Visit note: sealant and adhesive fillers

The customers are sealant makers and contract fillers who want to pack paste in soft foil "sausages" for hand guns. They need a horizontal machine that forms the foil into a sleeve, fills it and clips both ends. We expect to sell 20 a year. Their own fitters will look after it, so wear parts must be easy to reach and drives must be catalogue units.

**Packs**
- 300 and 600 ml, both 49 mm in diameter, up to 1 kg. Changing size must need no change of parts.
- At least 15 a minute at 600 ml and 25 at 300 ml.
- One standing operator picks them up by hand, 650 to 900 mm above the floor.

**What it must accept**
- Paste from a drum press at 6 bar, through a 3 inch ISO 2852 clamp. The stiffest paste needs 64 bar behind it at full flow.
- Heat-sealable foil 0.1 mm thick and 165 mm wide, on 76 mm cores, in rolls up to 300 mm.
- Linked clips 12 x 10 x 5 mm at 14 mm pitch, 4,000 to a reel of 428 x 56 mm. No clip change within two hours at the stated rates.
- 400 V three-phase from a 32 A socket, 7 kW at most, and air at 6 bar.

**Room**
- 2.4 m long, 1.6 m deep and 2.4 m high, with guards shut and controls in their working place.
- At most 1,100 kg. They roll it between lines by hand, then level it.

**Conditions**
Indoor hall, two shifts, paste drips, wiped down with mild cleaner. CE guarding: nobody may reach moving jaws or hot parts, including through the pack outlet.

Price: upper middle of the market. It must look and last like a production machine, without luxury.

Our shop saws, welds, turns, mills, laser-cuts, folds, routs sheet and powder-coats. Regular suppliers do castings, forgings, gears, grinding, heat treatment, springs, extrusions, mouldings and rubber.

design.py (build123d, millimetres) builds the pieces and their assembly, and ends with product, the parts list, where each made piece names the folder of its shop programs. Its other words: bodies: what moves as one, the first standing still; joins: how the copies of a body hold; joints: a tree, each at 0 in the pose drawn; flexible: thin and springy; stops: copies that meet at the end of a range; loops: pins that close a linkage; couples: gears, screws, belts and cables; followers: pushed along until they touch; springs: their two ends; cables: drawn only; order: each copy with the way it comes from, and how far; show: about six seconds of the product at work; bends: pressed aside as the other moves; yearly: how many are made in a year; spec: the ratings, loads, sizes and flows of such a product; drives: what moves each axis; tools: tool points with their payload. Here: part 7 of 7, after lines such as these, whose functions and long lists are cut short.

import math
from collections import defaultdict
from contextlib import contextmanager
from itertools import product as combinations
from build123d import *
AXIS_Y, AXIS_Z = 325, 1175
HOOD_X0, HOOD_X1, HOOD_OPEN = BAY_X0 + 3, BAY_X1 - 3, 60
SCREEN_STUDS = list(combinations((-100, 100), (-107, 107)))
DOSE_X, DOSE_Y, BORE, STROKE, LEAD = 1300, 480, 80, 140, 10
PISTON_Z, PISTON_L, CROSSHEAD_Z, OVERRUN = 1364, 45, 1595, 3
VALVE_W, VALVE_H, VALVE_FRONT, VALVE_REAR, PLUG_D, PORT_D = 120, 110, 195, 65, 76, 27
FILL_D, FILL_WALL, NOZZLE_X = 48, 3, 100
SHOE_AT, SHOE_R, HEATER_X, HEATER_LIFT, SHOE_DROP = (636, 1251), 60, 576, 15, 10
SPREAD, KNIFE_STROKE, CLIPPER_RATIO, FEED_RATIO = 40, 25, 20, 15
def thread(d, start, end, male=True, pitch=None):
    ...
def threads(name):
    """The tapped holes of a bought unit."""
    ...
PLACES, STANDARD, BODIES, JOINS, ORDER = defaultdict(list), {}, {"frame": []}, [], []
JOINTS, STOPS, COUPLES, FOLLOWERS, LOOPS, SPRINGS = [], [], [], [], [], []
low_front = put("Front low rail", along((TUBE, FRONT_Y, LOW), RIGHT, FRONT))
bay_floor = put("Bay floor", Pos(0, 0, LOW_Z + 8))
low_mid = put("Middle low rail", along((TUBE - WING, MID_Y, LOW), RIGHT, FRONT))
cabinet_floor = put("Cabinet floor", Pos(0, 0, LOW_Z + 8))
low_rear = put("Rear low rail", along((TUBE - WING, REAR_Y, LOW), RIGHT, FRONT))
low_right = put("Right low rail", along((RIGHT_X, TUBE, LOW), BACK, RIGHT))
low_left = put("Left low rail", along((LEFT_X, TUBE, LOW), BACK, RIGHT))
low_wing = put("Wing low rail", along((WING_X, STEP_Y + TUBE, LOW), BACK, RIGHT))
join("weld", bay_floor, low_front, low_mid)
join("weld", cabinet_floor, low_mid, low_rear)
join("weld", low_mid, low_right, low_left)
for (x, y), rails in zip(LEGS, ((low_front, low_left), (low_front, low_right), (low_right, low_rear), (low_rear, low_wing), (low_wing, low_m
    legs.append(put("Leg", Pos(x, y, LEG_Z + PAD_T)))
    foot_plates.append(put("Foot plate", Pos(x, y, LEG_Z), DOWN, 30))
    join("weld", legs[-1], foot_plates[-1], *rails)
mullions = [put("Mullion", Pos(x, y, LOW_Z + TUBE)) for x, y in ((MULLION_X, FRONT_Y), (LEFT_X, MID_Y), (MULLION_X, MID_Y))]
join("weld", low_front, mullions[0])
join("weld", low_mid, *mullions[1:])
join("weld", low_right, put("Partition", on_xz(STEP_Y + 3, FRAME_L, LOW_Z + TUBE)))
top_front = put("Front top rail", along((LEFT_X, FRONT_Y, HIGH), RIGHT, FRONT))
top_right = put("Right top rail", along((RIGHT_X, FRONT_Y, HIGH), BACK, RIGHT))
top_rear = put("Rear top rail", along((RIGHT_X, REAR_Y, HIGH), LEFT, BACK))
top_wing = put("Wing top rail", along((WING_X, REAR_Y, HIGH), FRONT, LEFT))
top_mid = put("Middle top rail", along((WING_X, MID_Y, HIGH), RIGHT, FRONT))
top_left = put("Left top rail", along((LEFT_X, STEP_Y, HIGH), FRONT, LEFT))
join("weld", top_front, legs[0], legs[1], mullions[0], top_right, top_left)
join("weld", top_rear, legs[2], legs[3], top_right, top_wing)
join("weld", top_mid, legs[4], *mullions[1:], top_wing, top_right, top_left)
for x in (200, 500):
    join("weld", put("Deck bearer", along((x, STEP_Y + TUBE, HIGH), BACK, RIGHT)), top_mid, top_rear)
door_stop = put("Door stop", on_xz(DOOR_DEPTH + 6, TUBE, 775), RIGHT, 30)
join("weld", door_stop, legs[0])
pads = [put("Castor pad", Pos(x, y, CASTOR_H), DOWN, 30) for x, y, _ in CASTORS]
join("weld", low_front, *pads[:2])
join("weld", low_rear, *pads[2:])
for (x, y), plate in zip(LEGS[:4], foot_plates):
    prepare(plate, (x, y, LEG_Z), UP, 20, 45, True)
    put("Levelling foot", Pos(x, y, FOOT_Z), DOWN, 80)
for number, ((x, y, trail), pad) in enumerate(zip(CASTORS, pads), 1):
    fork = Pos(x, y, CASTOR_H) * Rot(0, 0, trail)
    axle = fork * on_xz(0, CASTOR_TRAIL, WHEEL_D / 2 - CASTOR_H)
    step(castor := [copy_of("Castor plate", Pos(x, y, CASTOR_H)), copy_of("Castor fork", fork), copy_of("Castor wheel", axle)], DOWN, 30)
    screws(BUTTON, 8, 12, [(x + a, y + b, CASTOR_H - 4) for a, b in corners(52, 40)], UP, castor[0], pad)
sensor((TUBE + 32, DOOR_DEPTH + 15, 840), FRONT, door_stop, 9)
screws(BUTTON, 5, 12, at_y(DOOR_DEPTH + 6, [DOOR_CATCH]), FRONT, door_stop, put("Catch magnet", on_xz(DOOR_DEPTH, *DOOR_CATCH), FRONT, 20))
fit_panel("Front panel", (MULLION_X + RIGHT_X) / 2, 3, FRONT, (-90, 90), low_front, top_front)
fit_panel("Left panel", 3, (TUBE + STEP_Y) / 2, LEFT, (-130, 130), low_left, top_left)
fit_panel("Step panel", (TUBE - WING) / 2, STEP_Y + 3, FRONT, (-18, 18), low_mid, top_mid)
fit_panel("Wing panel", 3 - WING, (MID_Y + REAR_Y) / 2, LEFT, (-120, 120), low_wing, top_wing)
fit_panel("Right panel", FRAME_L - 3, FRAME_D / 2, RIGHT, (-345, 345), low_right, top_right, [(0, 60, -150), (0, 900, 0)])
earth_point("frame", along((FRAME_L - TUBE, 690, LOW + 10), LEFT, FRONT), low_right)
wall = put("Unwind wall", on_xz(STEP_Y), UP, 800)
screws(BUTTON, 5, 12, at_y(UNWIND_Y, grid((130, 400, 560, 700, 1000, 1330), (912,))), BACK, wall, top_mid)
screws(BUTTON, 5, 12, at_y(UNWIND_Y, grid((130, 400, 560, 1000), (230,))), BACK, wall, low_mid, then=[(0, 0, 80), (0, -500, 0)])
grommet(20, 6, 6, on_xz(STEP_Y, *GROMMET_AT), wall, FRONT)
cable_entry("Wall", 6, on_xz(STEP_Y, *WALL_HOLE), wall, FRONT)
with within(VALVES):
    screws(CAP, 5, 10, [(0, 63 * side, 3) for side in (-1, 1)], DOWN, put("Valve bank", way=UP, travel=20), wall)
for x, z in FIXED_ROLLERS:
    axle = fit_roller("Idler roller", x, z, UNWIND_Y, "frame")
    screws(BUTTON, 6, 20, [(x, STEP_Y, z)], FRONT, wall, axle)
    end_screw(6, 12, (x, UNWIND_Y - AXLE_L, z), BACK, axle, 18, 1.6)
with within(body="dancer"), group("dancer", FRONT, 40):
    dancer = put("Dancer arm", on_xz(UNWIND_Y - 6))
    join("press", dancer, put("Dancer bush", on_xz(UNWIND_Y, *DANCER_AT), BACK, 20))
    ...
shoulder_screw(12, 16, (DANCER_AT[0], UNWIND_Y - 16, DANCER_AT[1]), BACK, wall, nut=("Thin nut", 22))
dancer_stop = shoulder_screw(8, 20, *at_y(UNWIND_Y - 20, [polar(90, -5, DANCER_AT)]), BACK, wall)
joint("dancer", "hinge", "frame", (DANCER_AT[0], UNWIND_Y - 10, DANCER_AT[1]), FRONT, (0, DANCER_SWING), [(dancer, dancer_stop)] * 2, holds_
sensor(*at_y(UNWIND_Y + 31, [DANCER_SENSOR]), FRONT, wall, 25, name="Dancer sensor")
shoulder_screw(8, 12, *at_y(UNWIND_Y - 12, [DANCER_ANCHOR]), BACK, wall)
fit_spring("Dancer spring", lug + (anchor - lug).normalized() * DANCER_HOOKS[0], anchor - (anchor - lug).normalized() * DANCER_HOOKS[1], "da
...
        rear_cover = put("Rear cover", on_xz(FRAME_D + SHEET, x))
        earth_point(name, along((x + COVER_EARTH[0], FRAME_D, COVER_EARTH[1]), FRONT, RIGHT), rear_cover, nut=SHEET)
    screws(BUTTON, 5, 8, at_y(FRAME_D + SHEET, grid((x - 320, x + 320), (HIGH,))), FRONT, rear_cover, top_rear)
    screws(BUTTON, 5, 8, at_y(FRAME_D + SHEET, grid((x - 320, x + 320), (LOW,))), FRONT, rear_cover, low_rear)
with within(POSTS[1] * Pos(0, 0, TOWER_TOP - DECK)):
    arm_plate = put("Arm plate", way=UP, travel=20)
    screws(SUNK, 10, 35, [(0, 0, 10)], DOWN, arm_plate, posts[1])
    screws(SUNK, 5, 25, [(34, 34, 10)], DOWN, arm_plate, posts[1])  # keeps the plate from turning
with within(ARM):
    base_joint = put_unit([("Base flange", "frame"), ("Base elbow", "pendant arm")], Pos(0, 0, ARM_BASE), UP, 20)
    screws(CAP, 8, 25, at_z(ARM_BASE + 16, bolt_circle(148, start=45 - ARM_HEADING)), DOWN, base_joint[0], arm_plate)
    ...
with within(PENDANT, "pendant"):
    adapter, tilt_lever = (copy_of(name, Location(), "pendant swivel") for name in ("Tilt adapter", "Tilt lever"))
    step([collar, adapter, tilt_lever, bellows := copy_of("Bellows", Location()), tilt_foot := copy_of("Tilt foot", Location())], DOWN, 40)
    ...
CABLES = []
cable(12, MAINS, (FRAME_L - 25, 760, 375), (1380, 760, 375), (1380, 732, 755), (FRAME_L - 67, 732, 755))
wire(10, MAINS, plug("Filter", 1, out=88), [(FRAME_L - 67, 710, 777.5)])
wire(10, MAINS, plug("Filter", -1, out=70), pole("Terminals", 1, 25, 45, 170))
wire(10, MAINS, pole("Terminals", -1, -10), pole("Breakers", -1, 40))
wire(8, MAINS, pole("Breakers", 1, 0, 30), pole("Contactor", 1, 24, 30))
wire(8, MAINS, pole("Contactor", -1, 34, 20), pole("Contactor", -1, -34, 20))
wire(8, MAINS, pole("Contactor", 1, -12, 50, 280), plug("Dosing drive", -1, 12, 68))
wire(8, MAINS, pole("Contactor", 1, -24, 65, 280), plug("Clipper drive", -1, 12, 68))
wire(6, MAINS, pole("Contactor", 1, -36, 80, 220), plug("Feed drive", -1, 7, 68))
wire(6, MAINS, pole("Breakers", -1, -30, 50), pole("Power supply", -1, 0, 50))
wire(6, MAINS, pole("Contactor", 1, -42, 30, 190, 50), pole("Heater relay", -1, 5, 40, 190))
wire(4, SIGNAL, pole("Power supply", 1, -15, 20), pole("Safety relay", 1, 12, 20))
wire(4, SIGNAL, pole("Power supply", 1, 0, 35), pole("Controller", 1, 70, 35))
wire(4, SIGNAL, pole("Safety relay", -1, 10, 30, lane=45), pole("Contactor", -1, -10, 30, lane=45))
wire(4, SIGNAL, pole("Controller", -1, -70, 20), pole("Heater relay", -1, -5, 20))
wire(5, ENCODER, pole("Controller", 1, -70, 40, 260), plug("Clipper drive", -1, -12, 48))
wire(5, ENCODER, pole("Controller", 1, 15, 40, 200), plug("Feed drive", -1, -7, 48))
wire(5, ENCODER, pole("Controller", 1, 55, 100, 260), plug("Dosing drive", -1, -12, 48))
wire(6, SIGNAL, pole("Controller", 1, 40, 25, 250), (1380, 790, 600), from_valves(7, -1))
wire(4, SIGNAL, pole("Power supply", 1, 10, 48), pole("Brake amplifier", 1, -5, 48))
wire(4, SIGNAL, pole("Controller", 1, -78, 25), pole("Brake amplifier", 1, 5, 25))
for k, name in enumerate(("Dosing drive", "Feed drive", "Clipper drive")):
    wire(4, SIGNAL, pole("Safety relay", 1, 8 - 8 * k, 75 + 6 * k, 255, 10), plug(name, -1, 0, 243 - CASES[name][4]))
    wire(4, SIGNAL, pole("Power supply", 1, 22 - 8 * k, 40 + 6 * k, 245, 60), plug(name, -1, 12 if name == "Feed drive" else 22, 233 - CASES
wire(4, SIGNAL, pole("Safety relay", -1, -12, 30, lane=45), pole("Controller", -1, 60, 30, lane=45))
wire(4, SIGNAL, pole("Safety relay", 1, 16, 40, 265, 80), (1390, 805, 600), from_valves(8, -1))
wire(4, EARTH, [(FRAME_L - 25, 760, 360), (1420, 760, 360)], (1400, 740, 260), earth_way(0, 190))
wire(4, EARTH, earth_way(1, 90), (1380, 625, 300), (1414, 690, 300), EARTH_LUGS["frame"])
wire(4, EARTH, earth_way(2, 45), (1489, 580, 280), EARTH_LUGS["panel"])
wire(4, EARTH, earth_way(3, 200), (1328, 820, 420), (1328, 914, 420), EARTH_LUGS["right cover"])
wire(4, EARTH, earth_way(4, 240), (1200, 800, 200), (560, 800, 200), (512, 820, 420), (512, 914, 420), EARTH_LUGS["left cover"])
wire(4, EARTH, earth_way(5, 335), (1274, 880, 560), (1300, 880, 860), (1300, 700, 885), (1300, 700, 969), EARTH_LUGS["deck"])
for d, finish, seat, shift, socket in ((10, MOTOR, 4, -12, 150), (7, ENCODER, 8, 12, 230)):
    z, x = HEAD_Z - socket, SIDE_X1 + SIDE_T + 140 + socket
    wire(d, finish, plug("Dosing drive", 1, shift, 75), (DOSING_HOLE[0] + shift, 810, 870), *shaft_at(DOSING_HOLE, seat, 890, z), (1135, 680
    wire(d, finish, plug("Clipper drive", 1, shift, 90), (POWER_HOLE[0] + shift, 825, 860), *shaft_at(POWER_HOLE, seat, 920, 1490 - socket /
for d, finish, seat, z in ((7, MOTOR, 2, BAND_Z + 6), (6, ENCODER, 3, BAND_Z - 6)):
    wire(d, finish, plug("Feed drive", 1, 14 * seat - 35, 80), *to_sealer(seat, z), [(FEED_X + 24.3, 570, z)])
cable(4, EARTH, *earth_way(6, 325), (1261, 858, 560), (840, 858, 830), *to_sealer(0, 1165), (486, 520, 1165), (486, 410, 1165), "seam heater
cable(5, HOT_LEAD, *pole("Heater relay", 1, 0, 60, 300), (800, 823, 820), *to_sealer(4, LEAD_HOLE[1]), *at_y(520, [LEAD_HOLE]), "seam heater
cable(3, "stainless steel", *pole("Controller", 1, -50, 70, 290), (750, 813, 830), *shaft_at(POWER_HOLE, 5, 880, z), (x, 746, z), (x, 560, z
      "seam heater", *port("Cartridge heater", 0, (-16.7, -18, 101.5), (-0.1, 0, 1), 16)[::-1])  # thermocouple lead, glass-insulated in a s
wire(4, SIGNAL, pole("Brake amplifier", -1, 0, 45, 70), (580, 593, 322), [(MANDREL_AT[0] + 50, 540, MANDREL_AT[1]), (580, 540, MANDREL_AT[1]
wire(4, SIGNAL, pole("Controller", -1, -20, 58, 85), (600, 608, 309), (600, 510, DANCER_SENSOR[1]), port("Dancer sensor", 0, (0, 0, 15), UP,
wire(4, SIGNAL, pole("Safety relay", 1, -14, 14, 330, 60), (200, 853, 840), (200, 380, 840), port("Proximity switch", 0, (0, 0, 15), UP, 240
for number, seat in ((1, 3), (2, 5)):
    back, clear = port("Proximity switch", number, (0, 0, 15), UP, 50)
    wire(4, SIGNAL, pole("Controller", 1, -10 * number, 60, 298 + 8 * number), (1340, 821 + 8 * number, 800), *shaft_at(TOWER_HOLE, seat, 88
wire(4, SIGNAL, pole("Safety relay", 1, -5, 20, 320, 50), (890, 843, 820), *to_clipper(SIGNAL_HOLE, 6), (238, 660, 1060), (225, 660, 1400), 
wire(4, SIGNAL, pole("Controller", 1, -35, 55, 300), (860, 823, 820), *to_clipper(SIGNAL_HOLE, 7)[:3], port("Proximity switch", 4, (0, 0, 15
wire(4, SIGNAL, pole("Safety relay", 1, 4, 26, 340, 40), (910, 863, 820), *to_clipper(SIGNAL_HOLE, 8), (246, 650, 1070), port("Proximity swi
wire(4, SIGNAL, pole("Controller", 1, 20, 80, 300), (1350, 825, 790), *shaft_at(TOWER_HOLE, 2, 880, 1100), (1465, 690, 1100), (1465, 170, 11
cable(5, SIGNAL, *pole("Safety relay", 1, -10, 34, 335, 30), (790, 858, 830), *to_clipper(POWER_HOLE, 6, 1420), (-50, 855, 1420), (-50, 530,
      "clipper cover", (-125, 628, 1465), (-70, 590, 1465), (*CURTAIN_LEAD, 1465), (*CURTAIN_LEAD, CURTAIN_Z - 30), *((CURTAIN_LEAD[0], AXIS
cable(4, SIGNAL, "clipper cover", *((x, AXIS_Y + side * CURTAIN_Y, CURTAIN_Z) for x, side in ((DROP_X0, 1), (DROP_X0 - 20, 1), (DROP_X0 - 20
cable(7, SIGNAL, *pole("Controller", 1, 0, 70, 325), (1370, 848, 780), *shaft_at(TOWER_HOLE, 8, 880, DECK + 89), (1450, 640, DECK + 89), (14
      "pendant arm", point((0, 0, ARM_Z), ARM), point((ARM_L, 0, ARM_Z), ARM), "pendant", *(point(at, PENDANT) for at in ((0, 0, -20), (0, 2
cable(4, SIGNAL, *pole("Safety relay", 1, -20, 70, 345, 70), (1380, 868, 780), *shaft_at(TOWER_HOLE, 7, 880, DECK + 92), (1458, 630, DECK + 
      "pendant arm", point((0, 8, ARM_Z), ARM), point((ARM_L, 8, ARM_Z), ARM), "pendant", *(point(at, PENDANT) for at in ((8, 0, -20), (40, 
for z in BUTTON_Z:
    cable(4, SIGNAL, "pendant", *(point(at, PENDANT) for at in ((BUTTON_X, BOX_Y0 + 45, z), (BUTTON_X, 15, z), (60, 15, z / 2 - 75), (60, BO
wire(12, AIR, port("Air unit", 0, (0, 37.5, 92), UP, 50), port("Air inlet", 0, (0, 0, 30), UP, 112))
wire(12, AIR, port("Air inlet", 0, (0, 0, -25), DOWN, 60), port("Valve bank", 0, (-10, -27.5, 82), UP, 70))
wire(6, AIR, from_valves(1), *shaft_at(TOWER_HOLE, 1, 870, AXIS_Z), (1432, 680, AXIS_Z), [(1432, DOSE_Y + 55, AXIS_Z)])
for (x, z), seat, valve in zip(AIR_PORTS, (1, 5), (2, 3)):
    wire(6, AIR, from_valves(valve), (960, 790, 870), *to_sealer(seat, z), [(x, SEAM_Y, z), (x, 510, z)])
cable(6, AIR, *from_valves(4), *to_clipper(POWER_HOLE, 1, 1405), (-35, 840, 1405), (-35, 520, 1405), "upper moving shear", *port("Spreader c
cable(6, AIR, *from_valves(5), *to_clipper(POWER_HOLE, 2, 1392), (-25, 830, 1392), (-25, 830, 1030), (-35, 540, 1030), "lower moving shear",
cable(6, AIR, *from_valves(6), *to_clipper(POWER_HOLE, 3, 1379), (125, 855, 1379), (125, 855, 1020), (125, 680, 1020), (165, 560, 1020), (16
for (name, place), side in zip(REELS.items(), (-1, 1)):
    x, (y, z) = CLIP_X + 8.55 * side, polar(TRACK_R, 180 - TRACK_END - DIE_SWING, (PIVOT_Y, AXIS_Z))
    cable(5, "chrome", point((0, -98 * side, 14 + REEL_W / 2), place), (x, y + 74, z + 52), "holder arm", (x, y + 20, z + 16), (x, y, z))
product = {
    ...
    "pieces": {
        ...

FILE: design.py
        "Entry bar": {"folder": "entry_bar", "material": "stainless steel 304", "finish": "chrome"},
        "Clamp lever": {"bought": "adjustable clamp lever M6 x 12, 65 long", "finish": "#f07818 plastic", "grams": 35, "threads": [thread(6, (0, 0, 0), (0, 0, -12))]},
        "Hexagon plate": {"folder": "hexagon_plate", "material": "aluminium 6061-T6", "finish": "aluminium"},
        "Tube socket": {"folder": "tube_socket", "material": "stainless steel 316", "finish": "stainless steel"},
        "Feed pipe": {"folder": "feed_pipe", "material": "stainless steel 316", "finish": "stainless steel"},
        "Feed spigot": {"folder": "feed_spigot", "material": "stainless steel 316", "finish": "stainless steel"},
        "Former rest": {"folder": "former_rest", "material": "aluminium 6061-T6", "finish": "aluminium"},
        "Former latch": {"folder": "former_latch", "material": "stainless steel 304", "finish": "stainless steel"},
        "Latch screw": {"bought": "thumb screw M10 x 50 with high knob", "finish": "chrome", "grams": 110, "threads": [thread(10, (0, 0, 0), (0, 0, -50))]},
        "Filling tube": {"folder": "filling_tube", "material": "stainless steel 316", "finish": "chrome"},
        "Tube flange": {"folder": "tube_flange", "material": "stainless steel 316", "finish": "stainless steel"},
        "Former rod": {"folder": "former_rod", "material": "stainless steel 304", "finish": "chrome"},
        "Former yoke": {"folder": "former_yoke", "material": "stainless steel 304", "finish": "stainless steel"},
        "Forming shoulder": {"folder": "forming_shoulder", "material": "stainless steel 304", "finish": "chrome"},
        "Sizing ring": {"folder": "sizing_ring", "material": "acetal (POM)", "finish": "#ececec plastic"},
        "Seam strip": {"bought": "self-adhesive silicone strip 10 x 2 with PTFE face, 460 long", "finish": "#b9bde0 rubber", "grams": 12, "material": "silicone"},
        "Window plate": {"folder": "window_plate", "material": "stainless steel 304", "finish": "stainless steel"},
        "Brake housing": {"folder": "brake_housing", "material": "aluminium 6061-T6", "finish": "aluminium"},
        "Brake ring": {"bought": "rubber brake ring 48 x 64 x 12", "finish": "black rubber", "grams": 20, "material": "rubber NBR"},
        "Brake gland": {"folder": "brake_gland", "material": "stainless steel 304", "finish": "stainless steel"},
        "Sealer base": {"folder": "sealer_base", "material": "aluminium 6061-T6", "finish": "aluminium"},
        "Sealer post": {"folder": "sealer_post", "material": "aluminium 6061-T6", "finish": "#202022 paint"},
        "Sealer plate": {"folder": "sealer_plate", "material": "aluminium 6061-T6", "finish": "aluminium"},
        "Wheel housing": {"folder": "wheel_housing", "material": "aluminium 6061-T6", "finish": "aluminium"},
        "Bearing spacer": {"folder": "bearing_spacer", "material": "aluminium 6061-T6", "finish": "aluminium"},
        "Band wheel": {"folder": "band_wheel", "material": "aluminium 6061-T6", "finish": "aluminium"},
        "Wheel shaft": {"folder": "wheel_shaft", "material": "hardened shaft steel", "finish": "steel"},
        "Wheel collar": {"folder": "wheel_collar", "material": "stainless steel 304", "finish": "stainless steel"},
        "Sealing band": {"bought": "endless silicone-coated glass band 20 x 0.3, 260 C", "finish": "#8a7448 plastic", "grams": 10, "material": "glass fabric", "flexible": True},
        "Feed reducer": {"bought": "planetary gearbox 60, 15:1, hollow output 12 with clamp hub", "finish": "aluminium", "grams": 900, "threads": threads("Feed reducer")},
        "Feed reducer output": {"bought": "planetary gearbox 60, 15:1, hollow output 12 with clamp hub", "finish": "steel", "grams": 150},
        "Feed reducer input": {"bought": "planetary gearbox 60, 15:1, hollow output 12 with clamp hub", "finish": "steel", "grams": 60},
        "Feed stator": {"bought": "AC servo motor 60, 230 V 400 W, 1.27 Nm, 3000 rpm, with encoder", "finish": "#1c1d1f paint", "grams": 950},
        "Feed rotor": {"bought": "AC servo motor 60, 230 V 400 W, 1.27 Nm, 3000 rpm, with encoder", "finish": "steel", "grams": 350},
        "Heater slide": {"bought": "single-acting guided air cylinder with slide table 16 x 20, 6 bar, return spring 20 N", "finish": "#e4e4e4 paint", "grams": 380, "threads": threads("Heater slide")},
        "Heater table": {"bought": "single-acting guided air cylinder with slide table 16 x 20, 6 bar, return spring 20 N", "finish": "#4a7ab5 paint", "grams": 220, "threads": threads("Heater table")},
        "Tension slide": {"bought": "guided air cylinder with slide table 12 x 20, 6 bar", "finish": "#2f5f9f paint", "grams": 300, "threads": threads("Tension slide")},
        "Tension table": {"bought": "guided air cylinder with slide table 12 x 20, 6 bar", "finish": "aluminium", "grams": 90, "threads": threads("Tension table")},
        "Heater arm": {"folder": "heater_arm", "material": "aluminium 6061-T6", "finish": "aluminium"},
        "Heater shoe": {"folder": "heater_shoe", "material": "aluminium 6061-T6", "finish": "aluminium"},
        "Heater clamp": {"folder": "heater_clamp", "material": "stainless steel 304", "finish": "stainless steel"},
        "Heat barrier": {"bought": "mica board 2 thick, 500 C, cut to size", "finish": "#b8a98c plastic", "grams": 9, "material": "mica"},
        "Cartridge heater": {"bought": "cartridge heater 10 x 100, 230 V 400 W, with thermocouple, thermal fuse, angled lead and plug", "finish": "stainless steel", "grams": 70},
        "Tension shoe": {"folder": "tension_shoe", "material": "aluminium 6061-T6", "finish": "aluminium"},
        "Slide shield": {"folder": "slide_shield", "material": "brass C260", "finish": "brass"},
        "Clipper base": {"folder": "clipper_base", "material": "structural steel S355", "finish": "nickel steel"},
        "Left side plate": {"folder": "left_side_plate", "material": "structural steel S355", "finish": "nickel steel"},
        "Right side plate": {"folder": "right_side_plate", "material": "structural steel S355", "finish": "nickel steel"},
        "Tie bar": {"folder": "tie_bar", "material": "stainless steel 304", "finish": "stainless steel"},
        "Pivot shaft": {"folder": "pivot_shaft", "material": "hardened shaft steel", "finish": "steel"},
        "End screw": {"bought": "button head socket screw ISO 7380 M12 x 25, 10.9", "finish": "zinc steel", "grams": 30, "threads": [thread(12, (0, 0, 0), (0, 0, -25))]},
        "Grease screw": {"bought": "hollow button screw M12 x 25 with flush grease nipple DIN 3405", "finish": "zinc steel", "grams": 28, "threads": [thread(12, (0, 0, 0), (0, 0, -25))]},
        "Grease nipple": {"bought": "grease nipple DIN 71412 A M6", "finish": "zinc steel", "grams": 3, "threads": [thread(6, (0, 0, 0), (0, 0, -5.5))]},
        "Camshaft": {"folder": "camshaft", "material": "alloy steel 42CrMo4", "finish": "steel"},
        "Shear cam": {"folder": "shear_cam", "material": "case-hardening steel 16MnCr5", "finish": "steel"},
        "Holder cam": {"folder": "holder_cam", "material": "case-hardening steel 16MnCr5", "finish": "steel"},
        "Die cam": {"folder": "die_cam", "material": "case-hardening steel 16MnCr5", "finish": "steel"},
        "Punch cam": {"folder": "punch_cam", "material": "case-hardening steel 16MnCr5", "finish": "steel"},
        "Cam spacer 8.5": {"folder": "cam_spacer_8_5", "material": "steel C45", "finish": "blackened steel"},
        "Cam spacer 13": {"folder": "cam_spacer_13", "material": "steel C45", "finish": "blackened steel"},
        "Cam spacer 28": {"folder": "cam_spacer_28", "material": "steel C45", "finish": "blackened steel"},
        "Cam spacer 29.5": {"folder": "cam_spacer_29_5", "material": "steel C45", "finish": "blackened steel"},
        "Cam spacer 34": {"folder": "cam_spacer_34", "material": "steel C45", "finish": "blackened steel"},
        "Cam spacer 39": {"folder": "cam_spacer_39", "material": "steel C45", "finish": "blackened steel"},
        "Arm hub 28": {"folder": "arm_hub_28", "material": "structural steel S355", "finish": "nickel steel"},
        "Arm hub 45": {"folder": "arm_hub_45", "material": "structural steel S355", "finish": "nickel steel"},
        "Arm hub 74": {"folder": "arm_hub_74", "material": "structural steel S355", "finish": "nickel steel"},
        "Pivot ring": {"folder": "pivot_ring", "material": "phosphor bronze", "finish": "bronze"},
        "Thrust washer": {"bought": "thrust washer AS 3047, 30 x 47 x 1", "finish": "steel", "grams": 8},
        "Needle bearing 12": {"bought": "needle bearing HK 3012, 30 x 37 x 12", "finish": "steel", "grams": 23},
        "Needle bearing 20": {"bought": "needle bearing HK 3020, 30 x 37 x 20", "finish": "steel", "grams": 39},
        "Shaft link": {"folder": "shaft_link", "material": "structural steel S355", "finish": "nickel steel"},
        "Link bearing": {"bought": "needle bearing NK 40/20 with inner ring 35 x 40 x 22", "finish": "steel", "grams": 83},
        "Link bearing ring": {"bought": "needle bearing NK 40/20 with inner ring 35 x 40 x 22", "finish": "steel", "grams": 49},
        "Roller stud": {"folder": "roller_stud", "material": "steel C45", "finish": "blackened steel"},
        "Track roller": {"bought": "yoke track roller NUTR 1747, 17 x 47 x 21", "finish": "steel", "grams": 220},
        "Roller pin": {"folder": "roller_pin", "material": "hardened shaft steel", "finish": "steel"},
        "Shear lever": {"folder": "shear_lever", "material": "structural steel S355", "finish": "nickel steel"},
        "Shear shim": {"folder": "shear_shim", "material": "mild steel S235", "finish": "nickel steel"},
        "Shear spacer": {"folder": "shear_spacer", "material": "aluminium 6061-T6", "finish": "aluminium"},
        "Shear blade": {"folder": "shear_blade", "material": "stainless steel 420", "finish": "stainless steel"},
        "Spreader cylinder": {"bought": "compact guided air cylinder 32 x 40, 6 bar, with end switches", "finish": "aluminium", "grams": 1150, "threads": threads("Spreader cylinder")},
        "Spreader yoke": {"bought": "compact guided air cylinder 32 x 40, 6 bar, with end switches", "finish": "steel", "grams": 550, "threads": threads("Spreader yoke")},
        "Die arm": {"folder": "die_arm", "material": "structural steel S355", "finish": "nickel steel"},
        "Die pad": {"folder": "die_pad", "material": "structural steel S355", "finish": "nickel steel"},
        "Die fork": {"folder": "die_fork", "material": "structural steel S355", "finish": "nickel steel"},
        "Die shim": {"bought": "laminated peel shim 50 x 35 x 1", "finish": "stainless steel", "grams": 13},
        "Die seat": {"folder": "die_seat", "material": "steel C45", "finish": "nickel steel"},
        "Die": {"folder": "die", "material": "tool steel O1", "finish": "steel"},
        "Knife": {"folder": "knife", "material": "tool steel O1", "finish": "steel"},
        "Knife carrier": {"folder": "knife_carrier", "material": "aluminium 6061-T6", "finish": "aluminium"},
        "Knife guide": {"bought": "hardened and ground guide shaft 10 m6 x 100 with set screw groove", "finish": "steel", "grams": 61},
        "Knife bush": {"bought": "bronze bush 10 x 14 x 30", "finish": "bronze", "grams": 18},
        "Knife bracket": {"folder": "knife_bracket", "material": "aluminium 6061-T6", "finish": "aluminium"},
        "Knife cylinder": {"bought": "round air cylinder 25 x 25, 6 bar, front flange, with end switch", "finish": "stainless steel", "grams": 230, "threads": threads("Knife cylinder")},
        "Knife rod": {"bought": "round air cylinder 25 x 25, 6 bar, front flange, with end switch", "finish": "chrome", "grams": 70, "threads": [thread(8, (0, 0, -32), (0, 0, -44))]},
        "Holder arm": {"folder": "holder_arm", "material": "structural steel S355", "finish": "nickel steel"},
        "Holder block": {"folder": "holder_block", "material": "aluminium 6061-T6", "finish": "aluminium"},
        "Right clip guide": {"folder": "right_clip_guide", "material": "stainless steel 420", "finish": "stainless steel"},
        "Left clip guide": {"folder": "left_clip_guide", "material": "stainless steel 420", "finish": "stainless steel"},
        "Guide spacer": {"folder": "guide_spacer", "material": "stainless steel 420", "finish": "stainless steel"},
        "Guide cover": {"folder": "guide_cover", "material": "stainless steel 304", "finish": "stainless steel"},
        "Clip pawl": {"folder": "clip_pawl", "material": "stainless spring steel 301", "finish": "stainless steel", "flexible": True},
        "Feed pawl": {"folder": "feed_pawl", "material": "stainless spring steel 301", "finish": "stainless steel", "flexible": True},
        "Pawl finger": {"folder": "pawl_finger", "material": "stainless steel 304", "finish": "stainless steel"},
        "Punch arm": {"folder": "punch_arm", "material": "structural steel S355", "finish": "nickel steel"},
        "Punch fork": {"folder": "punch_fork", "material": "structural steel S355", "finish": "nickel steel"},
        "Punch": {"folder": "punch", "material": "tool steel O1", "finish": "steel"},
        "Shear spring": {"folder": "shear_spring", "material": "stainless steel 304", "finish": "stainless steel"},
        "Holder spring": {"folder": "holder_spring", "material": "stainless steel 304", "finish": "stainless steel"},
        "Arm spring": {"folder": "arm_spring", "material": "stainless steel 304", "finish": "stainless steel"},
        "Clipper reducer": {"bought": "planetary gearbox 140, 20:1, 450 Nm, hollow output 35", "finish": "#8c9094 paint", "grams": 11000, "threads": threads("Clipper reducer")},
        "Clipper reducer output": {"bought": "planetary gearbox 140, 20:1, 450 Nm, hollow output 35", "finish": "steel", "grams": 2200},
        "Clipper reducer input": {"bought": "planetary gearbox 140, 20:1, 450 Nm, hollow output 35", "finish": "steel", "grams": 900},
        "Housing shell": {"folder": "housing_shell", "material": "stainless steel 304", "finish": "stainless steel"},
        "Housing side": {"folder": "housing_side", "material": "stainless steel 304", "finish": "stainless steel"},
        "Housing end": {"folder": "housing_end", "material": "stainless steel 304", "finish": "stainless steel"},
        "Housing hatch": {"folder": "housing_hatch", "material": "stainless steel 304", "finish": "stainless steel"},
        "Reel post": {"folder": "reel_post", "material": "aluminium 6061-T6", "finish": "aluminium"},
        "Post foot": {"folder": "post_foot", "material": "aluminium 6061-T6", "finish": "aluminium"},
        "Reel head": {"folder": "reel_head", "material": "aluminium 6061-T6", "finish": "aluminium"},
        "Reel spindle": {"folder": "reel_spindle", "material": "stainless steel 304", "finish": "stainless steel"},
        "Clip reel": {"bought": "reel of 4000 linked clips 12 x 10 x 5 at a pitch of 14, 428 x 56", "finish": "#262628 plastic", "grams": 2400},
        "Reel hub": {"bought": "reel of 4000 linked clips 12 x 10 x 5 at a pitch of 14, 428 x 56", "finish": "#e6e2cc plastic", "grams": 250},
        "Reel brake": {"folder": "reel_brake", "material": "stainless steel 304", "finish": "stainless steel"},
        "Star knob": {"bought": "star knob 60, M8 x 14", "finish": "aluminium", "grams": 70, "threads": [thread(8, (0, 0, 0), (0, 0, -14))]},
        "Clipper cover": {"folder": "clipper_cover", "material": "stainless steel 304", "finish": "stainless steel"},
        "Front cover bar": {"folder": "front_cover_bar", "material": "stainless steel 304", "finish": "stainless steel"},
        "Side cover bar": {"folder": "side_cover_bar", "material": "stainless steel 304", "finish": "stainless steel"},
        "Cover stile": {"folder": "cover_stile", "material": "stainless steel 304", "finish": "stainless steel"},
        "Hinge post": {"folder": "hinge_post", "material": "aluminium 6061-T6", "finish": "aluminium"},
        "Post backing": {"folder": "post_backing", "material": "aluminium 6061-T6", "finish": "aluminium"},
        "Outlet guard": {"folder": "outlet_guard", "material": "stainless steel 304", "finish": "stainless steel"},
        "Guard end": {"folder": "guard_end", "material": "stainless steel 304", "finish": "stainless steel"},
        "Front floor": {"folder": "front_floor", "material": "stainless steel 304", "finish": "stainless steel"},
        "Rear floor": {"folder": "rear_floor", "material": "stainless steel 304", "finish": "stainless steel"},
        "Tail chute": {"folder": "tail_chute", "material": "stainless steel 304", "finish": "stainless steel"},
        "Switch block": {"folder": "switch_block", "material": "aluminium 6061-T6", "finish": "aluminium"},
        "Light curtain": {"bought": "safety light curtain stick 450, type 4, 14 mm resolution, 24 V, OSSD", "finish": "#e6c200 paint", "grams": 220},
        "Pack deflector": {"folder": "pack_deflector", "material": "acetal (POM)", "finish": "#ececec plastic"},
        "Tray": {"folder": "tray", "material": "stainless steel 304", "finish": "stainless steel"},
        "Tray end": {"folder": "tray_end", "material": "stainless steel 304", "finish": "stainless steel"},
        "Tray gusset": {"folder": "tray_gusset", "material": "stainless steel 304", "finish": "stainless steel"},
        "Cover lug": {"folder": "cover_lug", "material": "aluminium 6061-T6", "finish": "aluminium"},
        "Housing lug": {"folder": "housing_lug", "material": "aluminium 6061-T6", "finish": "aluminium"},
        "Stop pin": {"bought": "spring pin ISO 8752 8 x 30", "finish": "blackened steel", "grams": 7},
        "Friction washer": {"bought": "friction washer 10 x 22 x 2, rubber-bonded cork", "finish": "#6b4a2b plastic", "grams": 1, "material": "rubber NBR"},
        "Hood skin": {"folder": "hood_skin", "material": "stainless steel 304", "finish": "stainless steel"},
        "Hood cheek": {"folder": "hood_cheek", "material": "stainless steel 304", "finish": "stainless steel"},
        "Hood lever": {"folder": "hood_lever", "material": "stainless steel 304", "finish": "stainless steel"},
        "Hood front pane": {"folder": "hood_front_pane", "material": "PC", "finish": "clear"},
        "Hood top pane": {"folder": "hood_top_pane", "material": "PC", "finish": "clear"},
        "Hood buffer": {"bought": "rubber buffer 12 x 3 with steel stud M4 x 7", "finish": "black rubber", "grams": 2, "threads": [thread(4, (0, 0, 0), (0, 0, 7))]},
        "Hood bush": {"folder": "hood_bush", "material": "phosphor bronze", "finish": "bronze"},
        "Gas spring tube": {"bought": "traction gas spring 22 x 85, 420 N, damped both ways", "finish": "#202022 paint", "grams": 280},
        "Gas spring rod": {"bought": "traction gas spring 22 x 85, 420 N, damped both ways", "finish": "chrome", "grams": 90},
        "Door": {"folder": "door", "material": "stainless steel 304", "finish": "stainless steel"},
        "Door pane": {"folder": "door_pane", "material": "PC", "finish": "clear"},
        "Frame leaf": {"bought": "friction hinge 64 x 54, 2 Nm, stainless", "finish": "stainless steel", "grams": 70},
        "Door leaf": {"bought": "friction hinge 64 x 54, 2 Nm, stainless", "finish": "stainless steel", "grams": 60},
        "Arm plate": {"folder": "arm_plate", "material": "aluminium 6061-T6", "finish": "#ececec paint"},
        "Base flange": {"bought": "support arm base joint 60, with friction ring and end stops", "finish": "#ececec paint", "grams": 900},
        "Base elbow": {"bought": "support arm base joint 60, with friction ring and end stops", "finish": "#ececec paint", "grams": 1100},
        "Arm beam": {"folder": "arm_beam", "material": "aluminium 6063-T6", "finish": "#ececec paint"},
        "Arm drop": {"folder": "arm_drop", "material": "aluminium 6063-T6", "finish": "#ececec paint"},
        "Arm elbow": {"bought": "support arm elbow 60, with inspection cover", "finish": "#ececec paint", "grams": 900},
        "Elbow cover": {"bought": "support arm elbow 60, with inspection cover", "finish": "#66686b plastic", "grams": 80},
        "Coupling collar": {"bought": "support arm coupling 60 with tilt adapter 15 deg, friction ring and end stops", "finish": "#ececec paint", "grams": 800, "threads": threads("Coupling collar")},
        "Tilt adapter": {"bought": "support arm coupling 60 with tilt adapter 15 deg, friction ring and end stops", "finish": "#ececec paint", "grams": 800},
        "Tilt foot": {"bought": "support arm coupling 60 with tilt adapter 15 deg, friction ring and end stops", "finish": "#ececec paint", "grams": 500, "threads": threads("Tilt foot")},
        "Bellows": {"bought": "support arm coupling 60 with tilt adapter 15 deg, friction ring and end stops", "finish": "#3a3b3d rubber", "grams": 60},
        "Tilt lever": {"bought": "support arm coupling 60 with tilt adapter 15 deg, friction ring and end stops", "finish": "#4a4b4d plastic", "grams": 40},
        "Pendant box": {"folder": "pendant_box", "material": "steel DC01", "finish": "#ececec paint"},
        "Face frame": {"folder": "face_frame", "material": "aluminium 6061-T6", "finish": "aluminium"},
        "Pendant lid": {"folder": "pendant_lid", "material": "steel DC01", "finish": "#ececec paint"},
        "Touch panel": {"bought": "10 inch touch panel 24 V, with four studs M4", "finish": "#333436 plastic", "grams": 1500, "threads": [thread(4, (*at, 0), (*at, -10)) for at in SCREEN_STUDS]},
        "Touch screen": {"bought": "10 inch touch panel 24 V, with four studs M4", "finish": "#b9bcc0 plastic", "grams": 150},
        "Start button": {"bought": "push button 22, green, 24 V, with clamp nut", "finish": "#22b02a plastic", "grams": 40},
        "Stop button": {"bought": "push button 22, red, 24 V, with clamp nut", "finish": "#ee2a2a plastic", "grams": 40},
        "Reset button": {"bought": "push button 22, blue, 24 V, with clamp nut", "finish": "#1f3fee plastic", "grams": 40},
        "Emergency stop": {"bought": "mushroom stop switch 22, two channels 24 V, with clamp nut", "finish": "#ee2a2a plastic", "grams": 70},
        **{name: entry for name, (entry, _) in STANDARD.items()},
    },
    "bodies": BODIES,
    "joins": JOINS,
    "joints": JOINTS,
    "stops": STOPS,
    "loops": LOOPS,
    "couples": COUPLES,
    "followers": FOLLOWERS,
    "springs": SPRINGS,
    "bends": [[band, shoe], [bellows, adapter], *feed_pawls],
    "drives": [
        {"joint": "dosing", "by": dosing_motor, "rated": 32000, "peak": 50000, "speed": 83, "brake": True},
        {"joint": "valve", "by": valve_drive, "rated": 60, "peak": 60, "speed": 450},
        {"joint": "foil feed", "by": feed_motor, "rated": 18, "peak": 50, "speed": 590},
        {"joint": "seam heater", "by": heater_slide, "rated": 100, "peak": 100, "speed": 150},
        {"joint": "band tensioner", "by": tension_slide, "rated": 60, "peak": 68, "speed": 100},
        {"joint": "camshaft", "by": clipper_motor, "rated": 270, "peak": 450, "speed": 600, "brake": True},
        *({"joint": name, "by": unit, "rated": 480, "peak": 480, "speed": 400} for name, unit in spreaders.items()),
        {"joint": "knife", "by": knife_drive, "rated": 290, "peak": 290, "speed": 500},
    ],
    "tools": [{"on": "Tray-1", "at": [-220, 260, 770], "payload_kg": 1}],

    # Rails: 3 x 400 V 32 A from the mains plug, by isolator, filter and breakers; 230 V from one phase; 24 V 10 A from the power supply; air at 6 bar from the air unit on the right panel.
    # Two contactors in series feed the three drives and the heater. Each drive has a 24 V lead for logic and brake, and a two-channel lead for its safe torque off.
    # The emergency stop, the hood, cover and door switches and the light curtain each have an input pair of the safety relay.
    # On the first four it stops the drives, takes their torque away and drops contactors and dump valve, and the heater springs up. The curtain holds clipper, spreaders and knife for as long as it is broken.
    # Dosing and clipper motors: each a 3 kW drive (25 A peak), an orange cable 4 x 2.5 + 2 x 1 mm2 for motor and brake, a green one for the encoder.
    # Feed motor: the 400 W drive (8 A peak), an orange cable 4 x 0.75 mm2, a green one for the encoder.
    # Unwind brake: 0 to 0.5 A from its amplifier, which the controller sets by the dancer sensor. Dancer and pressure sensors: analogue inputs, grey leads.
    # Camshaft and stroke switches: controller inputs, grey leads. Touch panel and buttons: a grey hybrid cable through post and arm. Emergency stop: its own two pairs beside it.
    # Product valve, heater slide, tensioner, spreaders (one valve for both) and knife: the valve bank in the foil bay, blue twin tubes.
    "cables": CABLES,
    "order": ORDER,
    "show": [
        {"move": {"seam heater": HEATER_LIFT, "band tensioner": -SHOE_DROP, "upper spreader": SPREAD, "lower spreader": SPREAD}, "seconds": 0.4},
        {"move": {"seam heater": 0, "band tensioner": 0}, "seconds": 0.3},
        {"move": {"dosing": -STROKE, "foil feed": 640, "unwind": 280, "dancer": 12, **{f"roller {k}": 1200 * (-1) ** k for k in range(1, 8)}}, "seconds": 1.7, "steady": True},
        {"move": {"camshaft": 72, "valve": 90, "seam heater": HEATER_LIFT, "dancer": 0}, "seconds": 0.5},
        {"move": {"upper spreader": 0, "lower spreader": 0}, "seconds": 0.3},
        {"move": {"camshaft": 180, "left reel": 20, "right reel": -20, "dosing": -STROKE / 2}, "seconds": 0.8},
        {"move": {"knife": KNIFE_STROKE}, "seconds": 0.2},
        {"move": {"knife": 0}, "seconds": 0.2},
        {"move": {"camshaft": 360, "dosing": 0}, "seconds": 0.9},
        {"move": {"valve": 0, "seam heater": 0, "hood": HOOD_OPEN}, "seconds": 1},
    ],
    "spec": {
        "grams": 900000, "volts": 400, "watts": 7000, "hot": {"Cartridge heater-1": 300},
        "flows": [
            {"of": "sealant", "bar": 6, "in": [DOSE_X, DOSE_Y + VALVE_REAR + 395, AXIS_Z], "out": [DOSE_X, DOSE_Y, PISTON_Z - 100], "open": {"valve": 90}, "shut": {"valve": 0}, "bore": 25},
            {"of": "sealant", "bar": 64, "in": [DOSE_X, DOSE_Y, PISTON_Z - 100], "out": [NOZZLE_X + 10, AXIS_Y, AXIS_Z], "open": {"valve": 0}, "shut": {"valve": 90}, "bore": 25},
        ],
    },
}
